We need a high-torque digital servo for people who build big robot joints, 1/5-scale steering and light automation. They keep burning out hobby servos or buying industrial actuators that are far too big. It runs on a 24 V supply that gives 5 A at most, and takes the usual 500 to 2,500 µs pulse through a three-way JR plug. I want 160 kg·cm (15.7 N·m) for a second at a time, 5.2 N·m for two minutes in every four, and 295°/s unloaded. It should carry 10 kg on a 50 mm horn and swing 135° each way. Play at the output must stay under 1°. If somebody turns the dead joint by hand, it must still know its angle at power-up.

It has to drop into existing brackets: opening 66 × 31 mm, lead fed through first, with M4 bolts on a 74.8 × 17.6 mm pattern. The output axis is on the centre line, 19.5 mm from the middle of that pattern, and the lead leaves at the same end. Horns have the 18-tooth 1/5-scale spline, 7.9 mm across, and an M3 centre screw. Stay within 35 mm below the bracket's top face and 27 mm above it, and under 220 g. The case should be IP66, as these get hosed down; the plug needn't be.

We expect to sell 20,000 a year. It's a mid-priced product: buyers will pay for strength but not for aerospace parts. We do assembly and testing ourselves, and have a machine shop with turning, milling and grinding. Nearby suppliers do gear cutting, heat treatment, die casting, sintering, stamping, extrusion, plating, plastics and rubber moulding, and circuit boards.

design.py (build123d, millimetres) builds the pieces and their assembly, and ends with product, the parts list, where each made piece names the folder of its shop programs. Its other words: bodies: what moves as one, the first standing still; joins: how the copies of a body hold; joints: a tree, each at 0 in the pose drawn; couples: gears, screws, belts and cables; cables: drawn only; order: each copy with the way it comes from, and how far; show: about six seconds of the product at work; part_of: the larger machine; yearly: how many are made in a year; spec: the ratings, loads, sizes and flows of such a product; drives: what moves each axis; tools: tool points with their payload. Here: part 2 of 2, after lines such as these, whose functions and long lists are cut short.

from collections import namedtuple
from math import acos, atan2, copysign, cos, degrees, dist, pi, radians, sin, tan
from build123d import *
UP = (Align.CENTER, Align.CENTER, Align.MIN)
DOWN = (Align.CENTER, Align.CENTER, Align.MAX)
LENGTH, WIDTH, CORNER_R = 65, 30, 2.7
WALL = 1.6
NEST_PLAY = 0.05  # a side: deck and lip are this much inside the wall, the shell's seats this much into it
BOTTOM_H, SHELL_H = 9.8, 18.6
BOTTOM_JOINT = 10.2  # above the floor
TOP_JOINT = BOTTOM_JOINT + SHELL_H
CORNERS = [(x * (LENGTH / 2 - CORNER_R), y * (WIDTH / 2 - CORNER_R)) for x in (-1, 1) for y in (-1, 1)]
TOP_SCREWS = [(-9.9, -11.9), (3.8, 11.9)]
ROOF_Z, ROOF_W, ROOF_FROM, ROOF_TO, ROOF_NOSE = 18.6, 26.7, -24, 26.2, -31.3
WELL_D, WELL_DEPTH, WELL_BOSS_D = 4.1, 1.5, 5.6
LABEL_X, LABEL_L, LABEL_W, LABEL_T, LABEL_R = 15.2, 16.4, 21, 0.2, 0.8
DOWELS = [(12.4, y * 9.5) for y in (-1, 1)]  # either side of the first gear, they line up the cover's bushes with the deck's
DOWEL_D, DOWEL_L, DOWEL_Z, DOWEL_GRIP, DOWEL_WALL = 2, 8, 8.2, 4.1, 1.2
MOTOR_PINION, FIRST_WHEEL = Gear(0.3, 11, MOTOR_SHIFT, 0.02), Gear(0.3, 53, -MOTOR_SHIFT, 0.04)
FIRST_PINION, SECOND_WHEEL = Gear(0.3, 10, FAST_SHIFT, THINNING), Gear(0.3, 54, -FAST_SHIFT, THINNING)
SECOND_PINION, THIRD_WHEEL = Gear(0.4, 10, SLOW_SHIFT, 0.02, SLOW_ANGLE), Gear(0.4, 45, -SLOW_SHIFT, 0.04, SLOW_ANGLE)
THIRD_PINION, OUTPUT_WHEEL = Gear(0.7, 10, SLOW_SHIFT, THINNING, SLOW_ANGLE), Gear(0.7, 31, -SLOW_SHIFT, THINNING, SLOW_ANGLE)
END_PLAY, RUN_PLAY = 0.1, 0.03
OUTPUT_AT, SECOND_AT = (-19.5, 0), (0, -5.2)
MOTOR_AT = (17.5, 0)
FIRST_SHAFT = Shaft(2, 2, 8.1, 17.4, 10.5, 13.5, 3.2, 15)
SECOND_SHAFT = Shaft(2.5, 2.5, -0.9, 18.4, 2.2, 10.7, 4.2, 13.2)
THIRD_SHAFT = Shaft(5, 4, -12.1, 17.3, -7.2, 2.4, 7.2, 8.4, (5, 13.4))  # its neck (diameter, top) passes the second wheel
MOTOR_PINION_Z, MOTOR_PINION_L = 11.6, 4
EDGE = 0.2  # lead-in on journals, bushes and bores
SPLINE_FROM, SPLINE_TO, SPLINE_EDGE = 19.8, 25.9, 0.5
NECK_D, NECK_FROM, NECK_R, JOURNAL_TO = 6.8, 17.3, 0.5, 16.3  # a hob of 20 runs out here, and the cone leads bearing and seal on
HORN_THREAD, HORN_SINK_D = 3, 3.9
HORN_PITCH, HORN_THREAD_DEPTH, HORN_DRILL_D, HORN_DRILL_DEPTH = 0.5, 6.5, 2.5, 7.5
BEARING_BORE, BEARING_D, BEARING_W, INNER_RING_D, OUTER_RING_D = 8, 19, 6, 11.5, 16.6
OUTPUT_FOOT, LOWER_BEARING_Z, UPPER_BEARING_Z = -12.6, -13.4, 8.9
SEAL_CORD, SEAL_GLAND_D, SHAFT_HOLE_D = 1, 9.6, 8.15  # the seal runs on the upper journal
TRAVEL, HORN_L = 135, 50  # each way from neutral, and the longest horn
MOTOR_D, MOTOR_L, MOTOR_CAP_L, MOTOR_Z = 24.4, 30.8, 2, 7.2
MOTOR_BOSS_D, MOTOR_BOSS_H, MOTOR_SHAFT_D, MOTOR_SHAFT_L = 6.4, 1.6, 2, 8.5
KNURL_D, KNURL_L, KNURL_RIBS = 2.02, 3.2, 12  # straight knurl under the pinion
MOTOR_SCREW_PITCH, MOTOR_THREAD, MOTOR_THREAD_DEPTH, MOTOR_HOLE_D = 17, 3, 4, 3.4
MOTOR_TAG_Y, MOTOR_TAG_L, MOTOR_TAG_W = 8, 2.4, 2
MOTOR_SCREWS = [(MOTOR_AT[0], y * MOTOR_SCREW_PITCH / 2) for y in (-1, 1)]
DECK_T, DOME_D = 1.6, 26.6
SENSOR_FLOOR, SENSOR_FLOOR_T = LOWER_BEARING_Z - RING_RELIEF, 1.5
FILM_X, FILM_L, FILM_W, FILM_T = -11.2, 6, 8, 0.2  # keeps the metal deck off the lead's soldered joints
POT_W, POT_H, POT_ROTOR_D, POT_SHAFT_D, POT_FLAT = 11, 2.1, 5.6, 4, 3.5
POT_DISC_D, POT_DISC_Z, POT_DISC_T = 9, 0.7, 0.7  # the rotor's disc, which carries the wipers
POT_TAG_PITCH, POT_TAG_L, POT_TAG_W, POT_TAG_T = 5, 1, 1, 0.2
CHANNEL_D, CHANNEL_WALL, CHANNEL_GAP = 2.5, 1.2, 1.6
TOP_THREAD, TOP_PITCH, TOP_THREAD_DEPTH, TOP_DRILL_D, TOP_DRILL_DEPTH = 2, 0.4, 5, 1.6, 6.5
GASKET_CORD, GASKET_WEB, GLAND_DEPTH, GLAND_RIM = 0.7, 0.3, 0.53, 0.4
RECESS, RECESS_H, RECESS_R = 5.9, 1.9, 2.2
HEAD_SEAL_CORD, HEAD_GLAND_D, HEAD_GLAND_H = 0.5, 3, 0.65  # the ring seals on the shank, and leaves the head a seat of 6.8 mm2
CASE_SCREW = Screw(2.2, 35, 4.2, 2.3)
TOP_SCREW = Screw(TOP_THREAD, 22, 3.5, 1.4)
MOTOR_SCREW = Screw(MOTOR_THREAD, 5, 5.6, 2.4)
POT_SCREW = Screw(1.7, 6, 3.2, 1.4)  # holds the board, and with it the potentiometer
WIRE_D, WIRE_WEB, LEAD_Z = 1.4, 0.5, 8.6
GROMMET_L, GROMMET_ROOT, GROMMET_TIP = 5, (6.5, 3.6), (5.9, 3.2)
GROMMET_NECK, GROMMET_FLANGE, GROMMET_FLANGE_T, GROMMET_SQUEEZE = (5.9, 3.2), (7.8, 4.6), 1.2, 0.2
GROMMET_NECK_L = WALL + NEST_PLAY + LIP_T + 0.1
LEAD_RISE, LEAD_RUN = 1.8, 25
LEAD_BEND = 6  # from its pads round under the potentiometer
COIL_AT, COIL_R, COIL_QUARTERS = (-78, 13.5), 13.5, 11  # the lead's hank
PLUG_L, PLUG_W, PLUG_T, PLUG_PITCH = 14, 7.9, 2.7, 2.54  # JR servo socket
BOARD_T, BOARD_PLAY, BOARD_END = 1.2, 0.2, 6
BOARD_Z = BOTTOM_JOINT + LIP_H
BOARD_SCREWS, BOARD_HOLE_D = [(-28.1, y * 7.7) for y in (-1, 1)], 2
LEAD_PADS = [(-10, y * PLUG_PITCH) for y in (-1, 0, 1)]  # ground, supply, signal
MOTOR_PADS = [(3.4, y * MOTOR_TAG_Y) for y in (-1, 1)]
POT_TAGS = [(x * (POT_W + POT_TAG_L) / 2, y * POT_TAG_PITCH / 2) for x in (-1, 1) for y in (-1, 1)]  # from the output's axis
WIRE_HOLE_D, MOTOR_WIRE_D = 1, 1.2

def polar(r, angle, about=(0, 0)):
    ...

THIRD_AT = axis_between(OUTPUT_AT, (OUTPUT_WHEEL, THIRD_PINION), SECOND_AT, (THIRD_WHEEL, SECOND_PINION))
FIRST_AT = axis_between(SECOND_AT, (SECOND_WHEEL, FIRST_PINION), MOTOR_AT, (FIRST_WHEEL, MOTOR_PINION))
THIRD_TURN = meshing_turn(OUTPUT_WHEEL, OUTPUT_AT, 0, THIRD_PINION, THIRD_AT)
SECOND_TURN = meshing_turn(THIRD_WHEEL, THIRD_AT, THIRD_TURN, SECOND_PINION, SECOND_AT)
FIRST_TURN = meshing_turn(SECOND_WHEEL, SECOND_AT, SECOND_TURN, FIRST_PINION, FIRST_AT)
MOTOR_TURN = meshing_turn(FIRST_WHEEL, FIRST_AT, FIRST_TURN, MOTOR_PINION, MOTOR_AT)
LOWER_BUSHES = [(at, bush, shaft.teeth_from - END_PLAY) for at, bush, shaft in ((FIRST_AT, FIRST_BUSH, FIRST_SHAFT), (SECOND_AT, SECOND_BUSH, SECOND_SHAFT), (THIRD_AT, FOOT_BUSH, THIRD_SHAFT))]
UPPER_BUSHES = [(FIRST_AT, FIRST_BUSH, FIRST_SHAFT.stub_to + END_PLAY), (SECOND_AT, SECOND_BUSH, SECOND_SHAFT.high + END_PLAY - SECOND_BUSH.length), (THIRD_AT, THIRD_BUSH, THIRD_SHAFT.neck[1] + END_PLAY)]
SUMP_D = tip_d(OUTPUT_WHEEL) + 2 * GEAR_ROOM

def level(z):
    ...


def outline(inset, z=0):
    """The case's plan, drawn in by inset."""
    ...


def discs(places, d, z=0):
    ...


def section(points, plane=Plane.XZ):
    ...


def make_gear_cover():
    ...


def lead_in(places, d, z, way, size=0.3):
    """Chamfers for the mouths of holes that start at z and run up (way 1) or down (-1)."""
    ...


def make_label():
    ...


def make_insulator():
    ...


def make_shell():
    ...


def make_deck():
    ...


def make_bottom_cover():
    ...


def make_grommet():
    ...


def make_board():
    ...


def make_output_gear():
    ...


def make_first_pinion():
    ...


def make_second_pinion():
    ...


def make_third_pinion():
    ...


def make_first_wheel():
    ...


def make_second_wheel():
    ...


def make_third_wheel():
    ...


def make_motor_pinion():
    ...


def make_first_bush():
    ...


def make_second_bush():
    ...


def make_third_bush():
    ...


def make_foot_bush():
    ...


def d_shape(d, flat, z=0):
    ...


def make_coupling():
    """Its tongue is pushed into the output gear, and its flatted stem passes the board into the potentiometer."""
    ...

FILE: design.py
def make_case_seal():
    """A gasket moulded to its gland's shape, so it lies there unstretched; a web inside the cord butts on the deck or the lip."""
    inset = GLAND_RIM + GASKET_CORD / 2 + 0.03
    with BuildPart() as seal:
        with BuildSketch(Plane.XZ):
            with Locations((LENGTH / 2 - inset, 0)):
                Circle(GASKET_CORD / 2)
        sweep(path=outline(inset).wire())
        with BuildSketch():
            add(outline(inset))
            add(outline(WALL - NEST_PLAY), mode=Mode.SUBTRACT)
            # The web keeps clear of the screws and, either way round, of the output wheel
            with Locations(*CORNERS):
                Circle(CHANNEL_D / 2 + 0.15, mode=Mode.SUBTRACT)
            with GridLocations(-2 * OUTPUT_AT[0], 0, 2, 1):
                Circle(SUMP_D / 2 + 0.1, mode=Mode.SUBTRACT)
        extrude(amount=GASKET_WEB / 2, both=True)
    return seal.part


# Bought parts


def make_motor():
    with BuildPart() as motor:
        Cylinder(MOTOR_D / 2, MOTOR_L - MOTOR_CAP_L, align=DOWN)
        fillet(motor.edges().group_by(Axis.Z)[-1], 0.9)
        Cylinder(MOTOR_D / 2 - 0.3, MOTOR_L, align=DOWN)
        extrude(discs([(0, 0)], MOTOR_BOSS_D), MOTOR_BOSS_H)
        extrude(discs([(0, 0)], MOTOR_BOSS_D, -MOTOR_L), -MOTOR_BOSS_H)
        with Locations((0, -MOTOR_TAG_Y, -MOTOR_L), (0, MOTOR_TAG_Y, -MOTOR_L)):
            Box(0.4, MOTOR_TAG_W, MOTOR_TAG_L, align=DOWN)
        extrude(discs([(0, 0)], MOTOR_SHAFT_D + 0.04, MOTOR_BOSS_H), -MOTOR_BOSS_H - MOTOR_L, mode=Mode.SUBTRACT)
        extrude(discs([(0, y) for _, y in MOTOR_SCREWS], MOTOR_THREAD), -MOTOR_THREAD_DEPTH, mode=Mode.SUBTRACT)
    return motor.part


def make_motor_shaft():
    with BuildPart() as shaft:
        extrude(discs([(0, 0)], MOTOR_SHAFT_D, MOTOR_SHAFT_L), 0.1 - MOTOR_SHAFT_L - MOTOR_L)
        chamfer(shaft.edges().group_by(Axis.Z)[-1], EDGE)
        with BuildSketch(level(MOTOR_SHAFT_L - 0.5)):
            Circle(KNURL_D / 2)
            with PolarLocations(KNURL_D / 2, KNURL_RIBS):
                Rectangle(0.15, 0.15, rotation=45, mode=Mode.SUBTRACT)
        extrude(amount=-KNURL_L)
    return shaft.part


def make_potentiometer():
    with BuildPart() as pot:
        with BuildSketch():
            RectangleRounded(POT_W, POT_W, 2)
            Circle((POT_ROTOR_D + 0.04) / 2, mode=Mode.SUBTRACT)
        extrude(amount=POT_H)
        extrude(discs([(0, 0)], POT_DISC_D + 2 * END_PLAY, POT_DISC_Z - END_PLAY), POT_DISC_T + 2 * END_PLAY, mode=Mode.SUBTRACT)
        with Locations(*POT_TAGS):
            Box(POT_TAG_L, POT_TAG_W, POT_TAG_T, align=UP)
    return pot.part


def make_potentiometer_shaft():
    with BuildPart() as shaft:
        extrude(discs([(0, 0)], POT_ROTOR_D, END_PLAY), POT_H - END_PLAY)
        extrude(discs([(0, 0)], POT_DISC_D, POT_DISC_Z), POT_DISC_T)
        extrude(d_shape(POT_SHAFT_D, POT_FLAT), POT_H, mode=Mode.SUBTRACT)
        add(lead_in([(0, 0)], POT_SHAFT_D, END_PLAY, 1), mode=Mode.SUBTRACT)
    return shaft.part


def make_dowel():
    with BuildPart() as dowel:
        Cylinder(DOWEL_D / 2, DOWEL_L, align=UP)
        chamfer(dowel.edges().filter_by(GeomType.CIRCLE), EDGE)
    return dowel.part


def bearing_ring(bore, outside):
    with BuildPart() as ring:
        Cylinder(outside / 2, BEARING_W, align=UP)
        Cylinder(bore / 2, BEARING_W, align=UP, mode=Mode.SUBTRACT)
        chamfer(ring.edges().filter_by(GeomType.CIRCLE), 0.15)
    return ring.part


def make_inner_ring():
    return bearing_ring(BEARING_BORE, INNER_RING_D)


def make_outer_ring():
    with BuildPart() as ring:
        add(bearing_ring(OUTER_RING_D, BEARING_D))
        extrude(discs([(0, 0)], OUTER_RING_D, 0.3), BEARING_W - 0.6)
        Cylinder(INNER_RING_D / 2 + 0.02, BEARING_W, align=UP, mode=Mode.SUBTRACT)
    return ring.part


def pan_screw(screw):
    with BuildPart() as part:
        Cylinder(screw.d / 2, screw.length, align=DOWN)
        chamfer(part.edges().group_by(Axis.Z)[0], 0.12 * screw.d)
        Cylinder(screw.head_d / 2, screw.head_h, align=UP)
        fillet(part.edges().group_by(Axis.Z)[-1], 0.18 * screw.head_d)
        # Cross recess
        span, floor = 0.28 * screw.head_d, 0.3 * screw.head_h
        for plane in (Plane.XZ, Plane.YZ):
            wing = section([(-span / 3, floor), (span / 3, floor), (span, screw.head_h), (-span, screw.head_h)], plane)
            extrude(wing, 0.07 * screw.head_d, both=True, mode=Mode.SUBTRACT)
    return part.part


def o_ring(bore, cord):
    with BuildPart() as ring:
        Torus((bore + cord) / 2, cord / 2)
    return ring.part


def make_plug():
    with BuildPart() as plug:
        Box(PLUG_L, PLUG_W, PLUG_T, align=(Align.MIN, Align.CENTER, Align.MIN))
        # Two bevelled edges key it in its socket
        chamfer(plug.edges().filter_by(Axis.X).group_by(Axis.Z)[-1], 0.6)
        with Locations(*[(PLUG_L, y * PLUG_PITCH, PLUG_T / 2) for y in (-1, 0, 1)]):
            Box(12, 1, 1, mode=Mode.SUBTRACT)
        with Locations(*[(PLUG_L / 2, y * PLUG_PITCH, PLUG_T) for y in (-1, 0, 1)]):
            Box(2, 1.3, 0.8, mode=Mode.SUBTRACT)
    return plug.part


def on_axis(at, z=0, turn=0):
    """A place in the gear train."""
    return Pos(*at, TOP_JOINT + z) * Rot(0, 0, turn)


FLIP = Rot(180, 0, 0)
HEAD_SEAT = BOTTOM_JOINT - BOTTOM_H + RECESS_H
PLUG_AT = (COIL_AT[0] + COIL_R, PLUG_L - WIDTH / 2)


def lead_wire(pad, side):
    """One core of the flat lead: from its pad, under the board, through the grommet and round the hank to the plug."""
    y, wall, top = side * WIRE_D, -LENGTH / 2, LEAD_Z + LEAD_RISE
    way = [([pad[0], -pad[1], BOARD_Z + BOARD_T / 2], [0, 0, -1]), ([pad[0] - LEAD_BEND, (y - pad[1]) / 2, BOARD_Z + BOARD_T / 2 - LEAD_BEND], [-1, 0, 0]),
           ([wall + GROMMET_NECK_L + GROMMET_FLANGE_T, y, LEAD_Z], [-1, 0, 0]), ([wall - GROMMET_L, y, LEAD_Z], [-1, 0, 0]), ([wall - GROMMET_L - LEAD_RUN, y, top], [-1, 0, 0])]
    for k in range(2 * COIL_QUARTERS + 1):
        angle = -90 - 45 * k
        way.append(([*polar(COIL_R - y, angle, COIL_AT), top + (PLUG_T / 2 - top) * k / (2 * COIL_QUARTERS)], [*polar(1, angle - 90), 0]))
    return [*way, ([PLUG_AT[0] - side * PLUG_PITCH, PLUG_AT[1], PLUG_T / 2], [0, -1, 0])]


def motor_wire(pad):
    z = TOP_JOINT + MOTOR_Z - MOTOR_L - MOTOR_TAG_L * 0.6
    return [([*pad, BOARD_Z + BOARD_T / 2], [0, 0, -1]), ([*pad, z + 5], [0, 0, -1]), ([pad[0] + 5, pad[1], z], [1, 0, 0]), ([MOTOR_AT[0], pad[1], z], [1, 0, 0])]


def cable(d, colour, way):
    return {"d": d, "finish": f"{colour} plastic", "through": [["case", *point] for point in way]}


def hinge(name, at, **more):
    return {"name": name, "type": "hinge", "on": "case", "moves": name, "at": [*at, TOP_JOINT], "axis": [0, 0, 1], **more}


def couple(follows, drive, pinion, wheel, between):
    return {"follows": follows, "drive": drive, "ratio": -wheel.teeth / pinion.teeth, "between": between}


def from_above(*copies, travel=25):
    return {"put": list(copies), "from": [0, 0, 1], "travel": travel}


def from_below(*copies, travel=25):
    return {"put": list(copies), "from": [0, 0, -1], "travel": travel}


def copies(name, count):
    return [f"{name}-{k + 1}" for k in range(count)]


def screw_thread(screw, pitch, length):
    return [{"male": True, "d": screw.d, "pitch": pitch, "from": [0, 0, length - screw.length], "to": [0, 0, -screw.length]}]


if __name__ == "__main__":
    first_bush, second_bush, dowel = make_first_bush(), make_second_bush(), make_dowel()
    inner_ring, outer_ring, case_seal = make_inner_ring(), make_outer_ring(), make_case_seal()
    case_screw, top_screw, motor_screw, pot_screw = map(pan_screw, (CASE_SCREW, TOP_SCREW, MOTOR_SCREW, POT_SCREW))
    head_seal = o_ring(CASE_SCREW.d, HEAD_SEAL_CORD)
    in_deck = [on_axis(at, z - bush.length) for at, bush, z in LOWER_BUSHES]
    in_cover = [on_axis(at, z + bush.length) * FLIP for at, bush, z in UPPER_BUSHES]
    assembly = Compound(children=[
        Pos(0, 0, BOTTOM_JOINT) * make_shell(),  # Shell-1
        Pos(0, 0, TOP_JOINT) * make_gear_cover(),  # Gear cover-1
        Pos(0, 0, BOTTOM_JOINT) * make_bottom_cover(),  # Bottom cover-1
        Pos(0, 0, TOP_JOINT) * make_deck(),  # Gear deck-1
        on_axis((LABEL_X, 0), ROOF_Z - LABEL_T) * make_label(),  # Label-1
        on_axis((FILM_X, 0), SENSOR_FLOOR - SENSOR_FLOOR_T - FILM_T) * make_insulator(),  # Insulator-1
        on_axis(OUTPUT_AT) * make_output_gear(),  # Output gear-1
        on_axis(THIRD_AT, 0, THIRD_TURN) * make_third_pinion(),  # Third pinion-1
        on_axis(THIRD_AT, THIRD_SHAFT.teeth_to, THIRD_TURN) * make_third_wheel(),  # Third wheel-1
        on_axis(SECOND_AT, 0, SECOND_TURN) * make_second_pinion(),  # Second pinion-1
        on_axis(SECOND_AT, SECOND_SHAFT.teeth_to, SECOND_TURN) * make_second_wheel(),  # Second wheel-1
        on_axis(FIRST_AT, 0, FIRST_TURN) * make_first_pinion(),  # First pinion-1
        on_axis(FIRST_AT, FIRST_SHAFT.teeth_to, FIRST_TURN) * make_first_wheel(),  # First wheel-1
        on_axis(MOTOR_AT, MOTOR_PINION_Z, MOTOR_TURN) * make_motor_pinion(),  # Motor pinion-1
        on_axis(MOTOR_AT, MOTOR_Z) * make_motor(),  # Motor-1
        on_axis(MOTOR_AT, MOTOR_Z) * make_motor_shaft(),  # Motor shaft-1
        *[on_axis(at, MOTOR_Z + DECK_T) * motor_screw for at in MOTOR_SCREWS],  # Motor screw
        in_deck[0] * first_bush,  # First bush-1
        in_cover[0] * first_bush,  # First bush-2
        in_deck[1] * second_bush,  # Second bush-1
        in_cover[1] * second_bush,  # Second bush-2
        in_deck[2] * make_foot_bush(),  # Foot bush-1
        in_cover[2] * make_third_bush(),  # Third bush-1
        *[on_axis(at, DOWEL_Z) * dowel for at in DOWELS],  # Dowel
        *[on_axis(OUTPUT_AT, z) * outer_ring for z in (LOWER_BEARING_Z, UPPER_BEARING_Z)],  # Bearing outer ring
        *[on_axis(OUTPUT_AT, z) * inner_ring for z in (LOWER_BEARING_Z, UPPER_BEARING_Z)],  # Bearing inner ring
        on_axis(OUTPUT_AT, JOURNAL_TO - SEAL_CORD / 2) * o_ring(BEARING_BORE, SEAL_CORD),  # Shaft seal-1
        on_axis(OUTPUT_AT, OUTPUT_FOOT) * make_coupling(),  # Sensor coupling-1
        Pos(*OUTPUT_AT, BOARD_Z) * FLIP * make_potentiometer(),  # Potentiometer-1
        Pos(*OUTPUT_AT, BOARD_Z) * FLIP * make_potentiometer_shaft(),  # Potentiometer shaft-1
        *[Pos(*at, BOARD_Z) * FLIP * pot_screw for at in BOARD_SCREWS],  # Sensor screw
        Pos(0, 0, BOARD_Z + BOARD_T) * FLIP * make_board(),  # Control board-1
        Pos(-LENGTH / 2, 0, LEAD_Z) * make_grommet(),  # Grommet-1
        *[Pos(0, 0, z) * case_seal for z in (BOTTOM_JOINT + GLAND_DEPTH / 2, TOP_JOINT - GLAND_DEPTH / 2)],  # Case seal
        *[Pos(*at, HEAD_SEAT + HEAD_GLAND_H / 2) * head_seal for at in CORNERS],  # Screw seal
        *[Pos(*at, HEAD_SEAT) * FLIP * case_screw for at in CORNERS],  # Case screw
        *[on_axis(at, ROOF_Z - WELL_DEPTH, 30) * top_screw for at in TOP_SCREWS],  # Top screw
        Pos(*PLUG_AT, 0) * Rot(0, 0, -90) * make_plug(),  # Plug-1
    ])

CASE_PLASTIC = {"material": "PA6-GF30", "finish": "#1d2024 plastic"}
GEAR_STEEL = {"material": "case-hardening steel 16MnCr5", "finish": "steel"}
BRONZE = {"material": "phosphor bronze", "finish": "bronze"}
MOTOR = "brushed DC motor 370, 24 V 8 W continuous, 18000 rpm, stall 64 mN m at 5 A, knurled shaft"
POTENTIOMETER = "hollow-shaft potentiometer 11 mm, surface mount, 10k linear, endless, two wipers at 90 degrees that read the whole turn, D hole 4"
BEARING = "ball bearing 698, 8 x 19 x 6, full complement, sealed, static rating 1.4 kN"
RUBBER = {"material": "rubber NBR", "finish": "black rubber"}
DECK_INSERTS = ["First bush-1", "Second bush-1", "Foot bush-1", *copies("Dowel", 2)]
COVER_INSERTS = ["First bush-2", "Second bush-2", "Third bush-1"]
HORN_END = [OUTPUT_AT[0] - HORN_L, OUTPUT_AT[1], TOP_JOINT + (SPLINE_FROM + SPLINE_TO) / 2]

product = {
    "name": "High-torque digital servo, 24 V, 160 kg cm",
    "yearly": 20000,
    "part_of": "robot joint",
    "pieces": {
        "Gear cover": {"folder": "gear_cover", **CASE_PLASTIC},
        "Bottom cover": {"folder": "bottom_cover", **CASE_PLASTIC},
        "Gear deck": {"folder": "gear_deck", "material": "aluminium EN AC-46000, die-cast", "finish": "aluminium"},
        "Shell": {"folder": "shell", "material": "aluminium 6063-T6", "finish": "#e8338f anodised aluminium",
                  "threads": [{"male": False, "d": TOP_THREAD, "pitch": TOP_PITCH, "from": [*at, SHELL_H - DECK_T], "to": [*at, SHELL_H - DECK_T - TOP_THREAD_DEPTH]} for at in TOP_SCREWS]},
        "Label": {"folder": "label", "material": "PET", "finish": "#d9545a plastic"},
        "Insulator": {"folder": "insulator", "material": "PET", "finish": "black plastic"},
        "Output gear": {"folder": "output_gear", "material": "stainless steel 420", "finish": "stainless steel",
                        "threads": [{"male": False, "d": HORN_THREAD, "pitch": HORN_PITCH, "from": [0, 0, SPLINE_TO], "to": [0, 0, SPLINE_TO - HORN_THREAD_DEPTH]}]},
        "Third pinion": {"folder": "third_pinion", **GEAR_STEEL},
        "Third wheel": {"folder": "third_wheel", **GEAR_STEEL},
        "Second pinion": {"folder": "second_pinion", **GEAR_STEEL},
        "Second wheel": {"folder": "second_wheel", **GEAR_STEEL},
        "First pinion": {"folder": "first_pinion", **GEAR_STEEL},
        "First wheel": {"folder": "first_wheel", **GEAR_STEEL},
        "Motor pinion": {"folder": "motor_pinion", "material": "alloy steel 42CrMo4", "finish": "steel"},
        "First bush": {"folder": "first_bush", **BRONZE},
        "Second bush": {"folder": "second_bush", **BRONZE},
        "Third bush": {"folder": "third_bush", **BRONZE},
        "Foot bush": {"folder": "foot_bush", **BRONZE},
        "Case seal": {"folder": "case_seal", "material": "silicone", "finish": "black rubber"},
        "Sensor coupling": {"folder": "sensor_coupling", "material": "acetal (POM)", "finish": "white plastic"},
        "Grommet": {"folder": "grommet", **RUBBER},
        "Control board": {"folder": "control_board", "material": "FR4", "finish": "green plastic"},
        "Motor": {"bought": MOTOR, "material": "steel", "finish": "zinc steel", "grams": 50,
                  "threads": [{"male": False, "d": MOTOR_THREAD, "pitch": 0.5, "from": [0, y, 0], "to": [0, y, -MOTOR_THREAD_DEPTH]} for _, y in MOTOR_SCREWS]},
        "Motor shaft": {"bought": MOTOR, "material": "steel", "finish": "steel", "grams": 1},
        "Potentiometer": {"bought": POTENTIOMETER, "material": "PBT-GF30", "finish": "black plastic", "grams": 0.4},
        "Potentiometer shaft": {"bought": POTENTIOMETER, "material": "PBT-GF30", "finish": "white plastic", "grams": 0.05},
        "Bearing outer ring": {"bought": BEARING, "material": "bearing steel 100Cr6", "finish": "steel", "grams": 5.2},
        "Bearing inner ring": {"bought": BEARING, "material": "bearing steel 100Cr6", "finish": "steel", "grams": 2.3},
        "Case screw": {"bought": "thread-forming pan head screw 2.2 x 35, cross recess, hardened and tempered to class 10.9, bright zinc-nickel plated", "material": "steel", "finish": "zinc steel", "grams": 1.2, "threads": screw_thread(CASE_SCREW, -0.8, 10)},
        "Top screw": {"bought": "pan head screw JIS B1111 M2 x 22, cross recess, with locking patch and a sealing coat under the head", "material": "stainless steel 304", "finish": "stainless steel", "grams": 0.6, "threads": screw_thread(TOP_SCREW, TOP_PITCH, 12)},
        "Motor screw": {"bought": "ISO7045 M3x5"},  # with a locking patch
        "Sensor screw": {"bought": "TAPPING 1.7x6"},
        "Dowel": {"bought": "ISO2338 2x8"},
        "Shaft seal": {"bought": "ORING 8x1", **RUBBER},
        "Screw seal": {"bought": "ORING 2.2x0.5", **RUBBER},
        "Plug": {"bought": "JR servo plug, 3 ways at 2.54, keyed, for DC power supply and signal, 24 V, 3 A continuous, 5 A peak", "material": "PA6", "finish": "black plastic", "grams": 0.7},
    },
    "bodies": {
        "case": ["Shell-1"],
        "output": ["Output gear-1", "Sensor coupling-1", "Potentiometer shaft-1", *copies("Bearing inner ring", 2)],
        "third gear": ["Third pinion-1", "Third wheel-1"],
        "second gear": ["Second pinion-1", "Second wheel-1"],
        "first gear": ["First pinion-1", "First wheel-1"],
        "rotor": ["Motor shaft-1", "Motor pinion-1"],
    },
    "joins": [
        *[[f"{gear} wheel-1", f"{gear} pinion-1", "press"] for gear in ("First", "Second", "Third")],
        *[[copy, "Gear deck-1", "press"] for copy in DECK_INSERTS],
        *[[copy, "Gear cover-1", "press"] for copy in COVER_INSERTS],
        ["Motor pinion-1", "Motor shaft-1", "press"],
        ["Bearing outer ring-1", "Gear deck-1", "press"],
        ["Bearing outer ring-2", "Gear cover-1", "press"],
        ["Potentiometer-1", "Control board-1", "solder"],
        ["Label-1", "Gear cover-1", "glue"],  # self-adhesive
        ["Insulator-1", "Gear deck-1", "glue"],  # self-adhesive
    ],
    "joints": [
        # The controller sets the range; without power the output can be turned right round, and the potentiometer reads it at any angle
        hinge("output", OUTPUT_AT, range=[-TRAVEL, TRAVEL]),
        hinge("third gear", THIRD_AT),
        hinge("second gear", SECOND_AT),
        hinge("first gear", FIRST_AT),
        hinge("rotor", MOTOR_AT),
    ],
    "couples": [
        couple("third gear", "output", THIRD_PINION, OUTPUT_WHEEL, ["Third pinion-1", "Output gear-1"]),
        couple("second gear", "third gear", SECOND_PINION, THIRD_WHEEL, ["Second pinion-1", "Third wheel-1"]),
        couple("first gear", "second gear", FIRST_PINION, SECOND_WHEEL, ["First pinion-1", "Second wheel-1"]),
        couple("rotor", "first gear", MOTOR_PINION, FIRST_WHEEL, ["Motor pinion-1", "First wheel-1"]),
    ],
    # The motor gives 64 mN m at stall and 18000 rpm free, through 363 to 1 at 70 % with greased teeth and bushes
    # The rated torque is a third of the peak, as servos are rated: 1.6 A and 12 W in the winding, for two minutes in four
    # The controller holds the current to the peak torque's, folds it back to the rated torque's after 1 s there, and to the motor's 8 W after 8 s of stall
    # It sums the winding's heat from that current, on top of the can's temperature, keeps the winding under 130 C, and cuts the drive when the can passes 70 C
    "drives": [{"joint": "output", "by": ["Motor-1", "Motor shaft-1"], "rated": 5.2, "peak": 15.7, "speed": 295, "brake": False}],
    # The payload hangs at the end of the horn, which the user fits
    "tools": [{"on": "Output gear-1", "at": HORN_END, "payload_kg": 10}],
    # VIN: 18 to 24 V from the user's fused supply, 5 A for 1 s, from the plug by the red and brown cores (22 AWG) to J1, the surge clamp, the bulk capacitor and the bridge
    # +5V: 5 mA, from regulator U2 to controller U1, the potentiometer and the thermistor
    # Motor: bridge Q1 and Q2 (60 V), Q5 and Q6 (40 V), by two 22 AWG wires from M1; shunt R13 gives U1 its current, and thermistor R16 its can's temperature
    # Potentiometer: RV1, soldered on the board; both wipers go to U1's converter
    # Command: pulses of 500 to 2500 us, 2 to 5 V, by the orange core to J1, through R1 to U1. There is no brake and no stop input: an emergency stop cuts VIN
    "cables": [
        *[cable(WIRE_D, colour, lead_wire(pad, side)) for pad, side, colour in zip(LEAD_PADS, (1, 0, -1), ("#4a2620", "#d8261c", "#f59a23"))],
        *[cable(MOTOR_WIRE_D, colour, motor_wire(pad)) for pad, colour in zip(MOTOR_PADS, ("red", "black"))],
    ],
    "order": [
        {"group": "third", "steps": [{"put": ["Third pinion-1"]}, from_above("Third wheel-1")]},
        {"group": "second", "steps": [{"put": ["Second pinion-1"]}, from_above("Second wheel-1")]},
        {"group": "first", "steps": [{"put": ["First pinion-1"]}, from_above("First wheel-1")]},
        {"group": "output", "steps": [{"put": ["Output gear-1"]}, from_below("Sensor coupling-1")]},
        {"group": "motor", "steps": [{"put": ["Motor-1", "Motor shaft-1"]}, from_above("Motor pinion-1")]},
        # Each bearing is pressed by its outer ring
        {"group": "deck", "steps": [
            {"put": ["Gear deck-1"]},
            from_above(*DECK_INSERTS),
            from_below("Insulator-1"),
            from_above("Bearing outer ring-1", "Bearing inner ring-1"),
            from_below("@motor", travel=35),
            from_above(*copies("Motor screw", 2)),
        ]},
        {"group": "cover", "steps": [
            {"put": ["Gear cover-1"]},
            from_below(*COVER_INSERTS),
            from_below("Shaft seal-1"),
            from_below("Bearing outer ring-2", "Bearing inner ring-2"),
        ]},
        # The lead, with plug and grommet on it, and the motor's two wires are soldered into the board on the bench
        {"group": "board", "steps": [{"put": ["Control board-1"]}, from_below("Potentiometer-1", "Potentiometer shaft-1")]},
        *[{"group": f"screw {k}", "steps": [{"put": [f"Case screw-{k}"]}, from_above(f"Screw seal-{k}", travel=40)]} for k in range(1, 5)],
        {"put": ["Shell-1"]},
        # The can is bedded in the cradle with heat-conducting paste
        from_above("@deck", travel=45),
        from_above("Case seal-2"),
        from_above("@output", travel=40),
        from_above("@third", travel=40),
        from_above("@second"),
        from_above("@first"),
        # The train is greased before the cover goes on
        from_above("@cover", travel=35),
        from_above(*copies("Top screw", 2), travel=35),
        # From here on the servo lies upside down. The stem's flat is seen through the potentiometer's hollow shaft as the board goes on
        from_below("@board"),
        from_below(*copies("Sensor screw", 2)),
        # The motor's tags and the programming pads lie open: the wires are soldered, the thermistor is bonded to the can, and neutral and current limit are trimmed
        from_below("Case seal-1"),
        from_below("Grommet-1"),
        {"put": ["Plug-1"], "from": [0, -1, 0], "travel": 20},
        from_below("Bottom cover-1"),
        *[from_below(f"@screw {k}", travel=40) for k in range(1, 5)],
        from_above("Label-1"),
    ],
    "show": [
        {"move": {"output": TRAVEL}, "seconds": 1.3},
        {"move": {"output": -TRAVEL}, "seconds": 2.2},
        {"move": {"output": 60}, "seconds": 1.6},
        {"move": {"output": 0}, "seconds": 0.9},
    ],
    "spec": {
        "grams": 207,  # with the lead's cores and the board's parts
        "volts": 24,
        "ip": 66,  # of the case, without the plug
        "loads": [{"joint": "output", "newton_metres": 15.7}],
    },
}
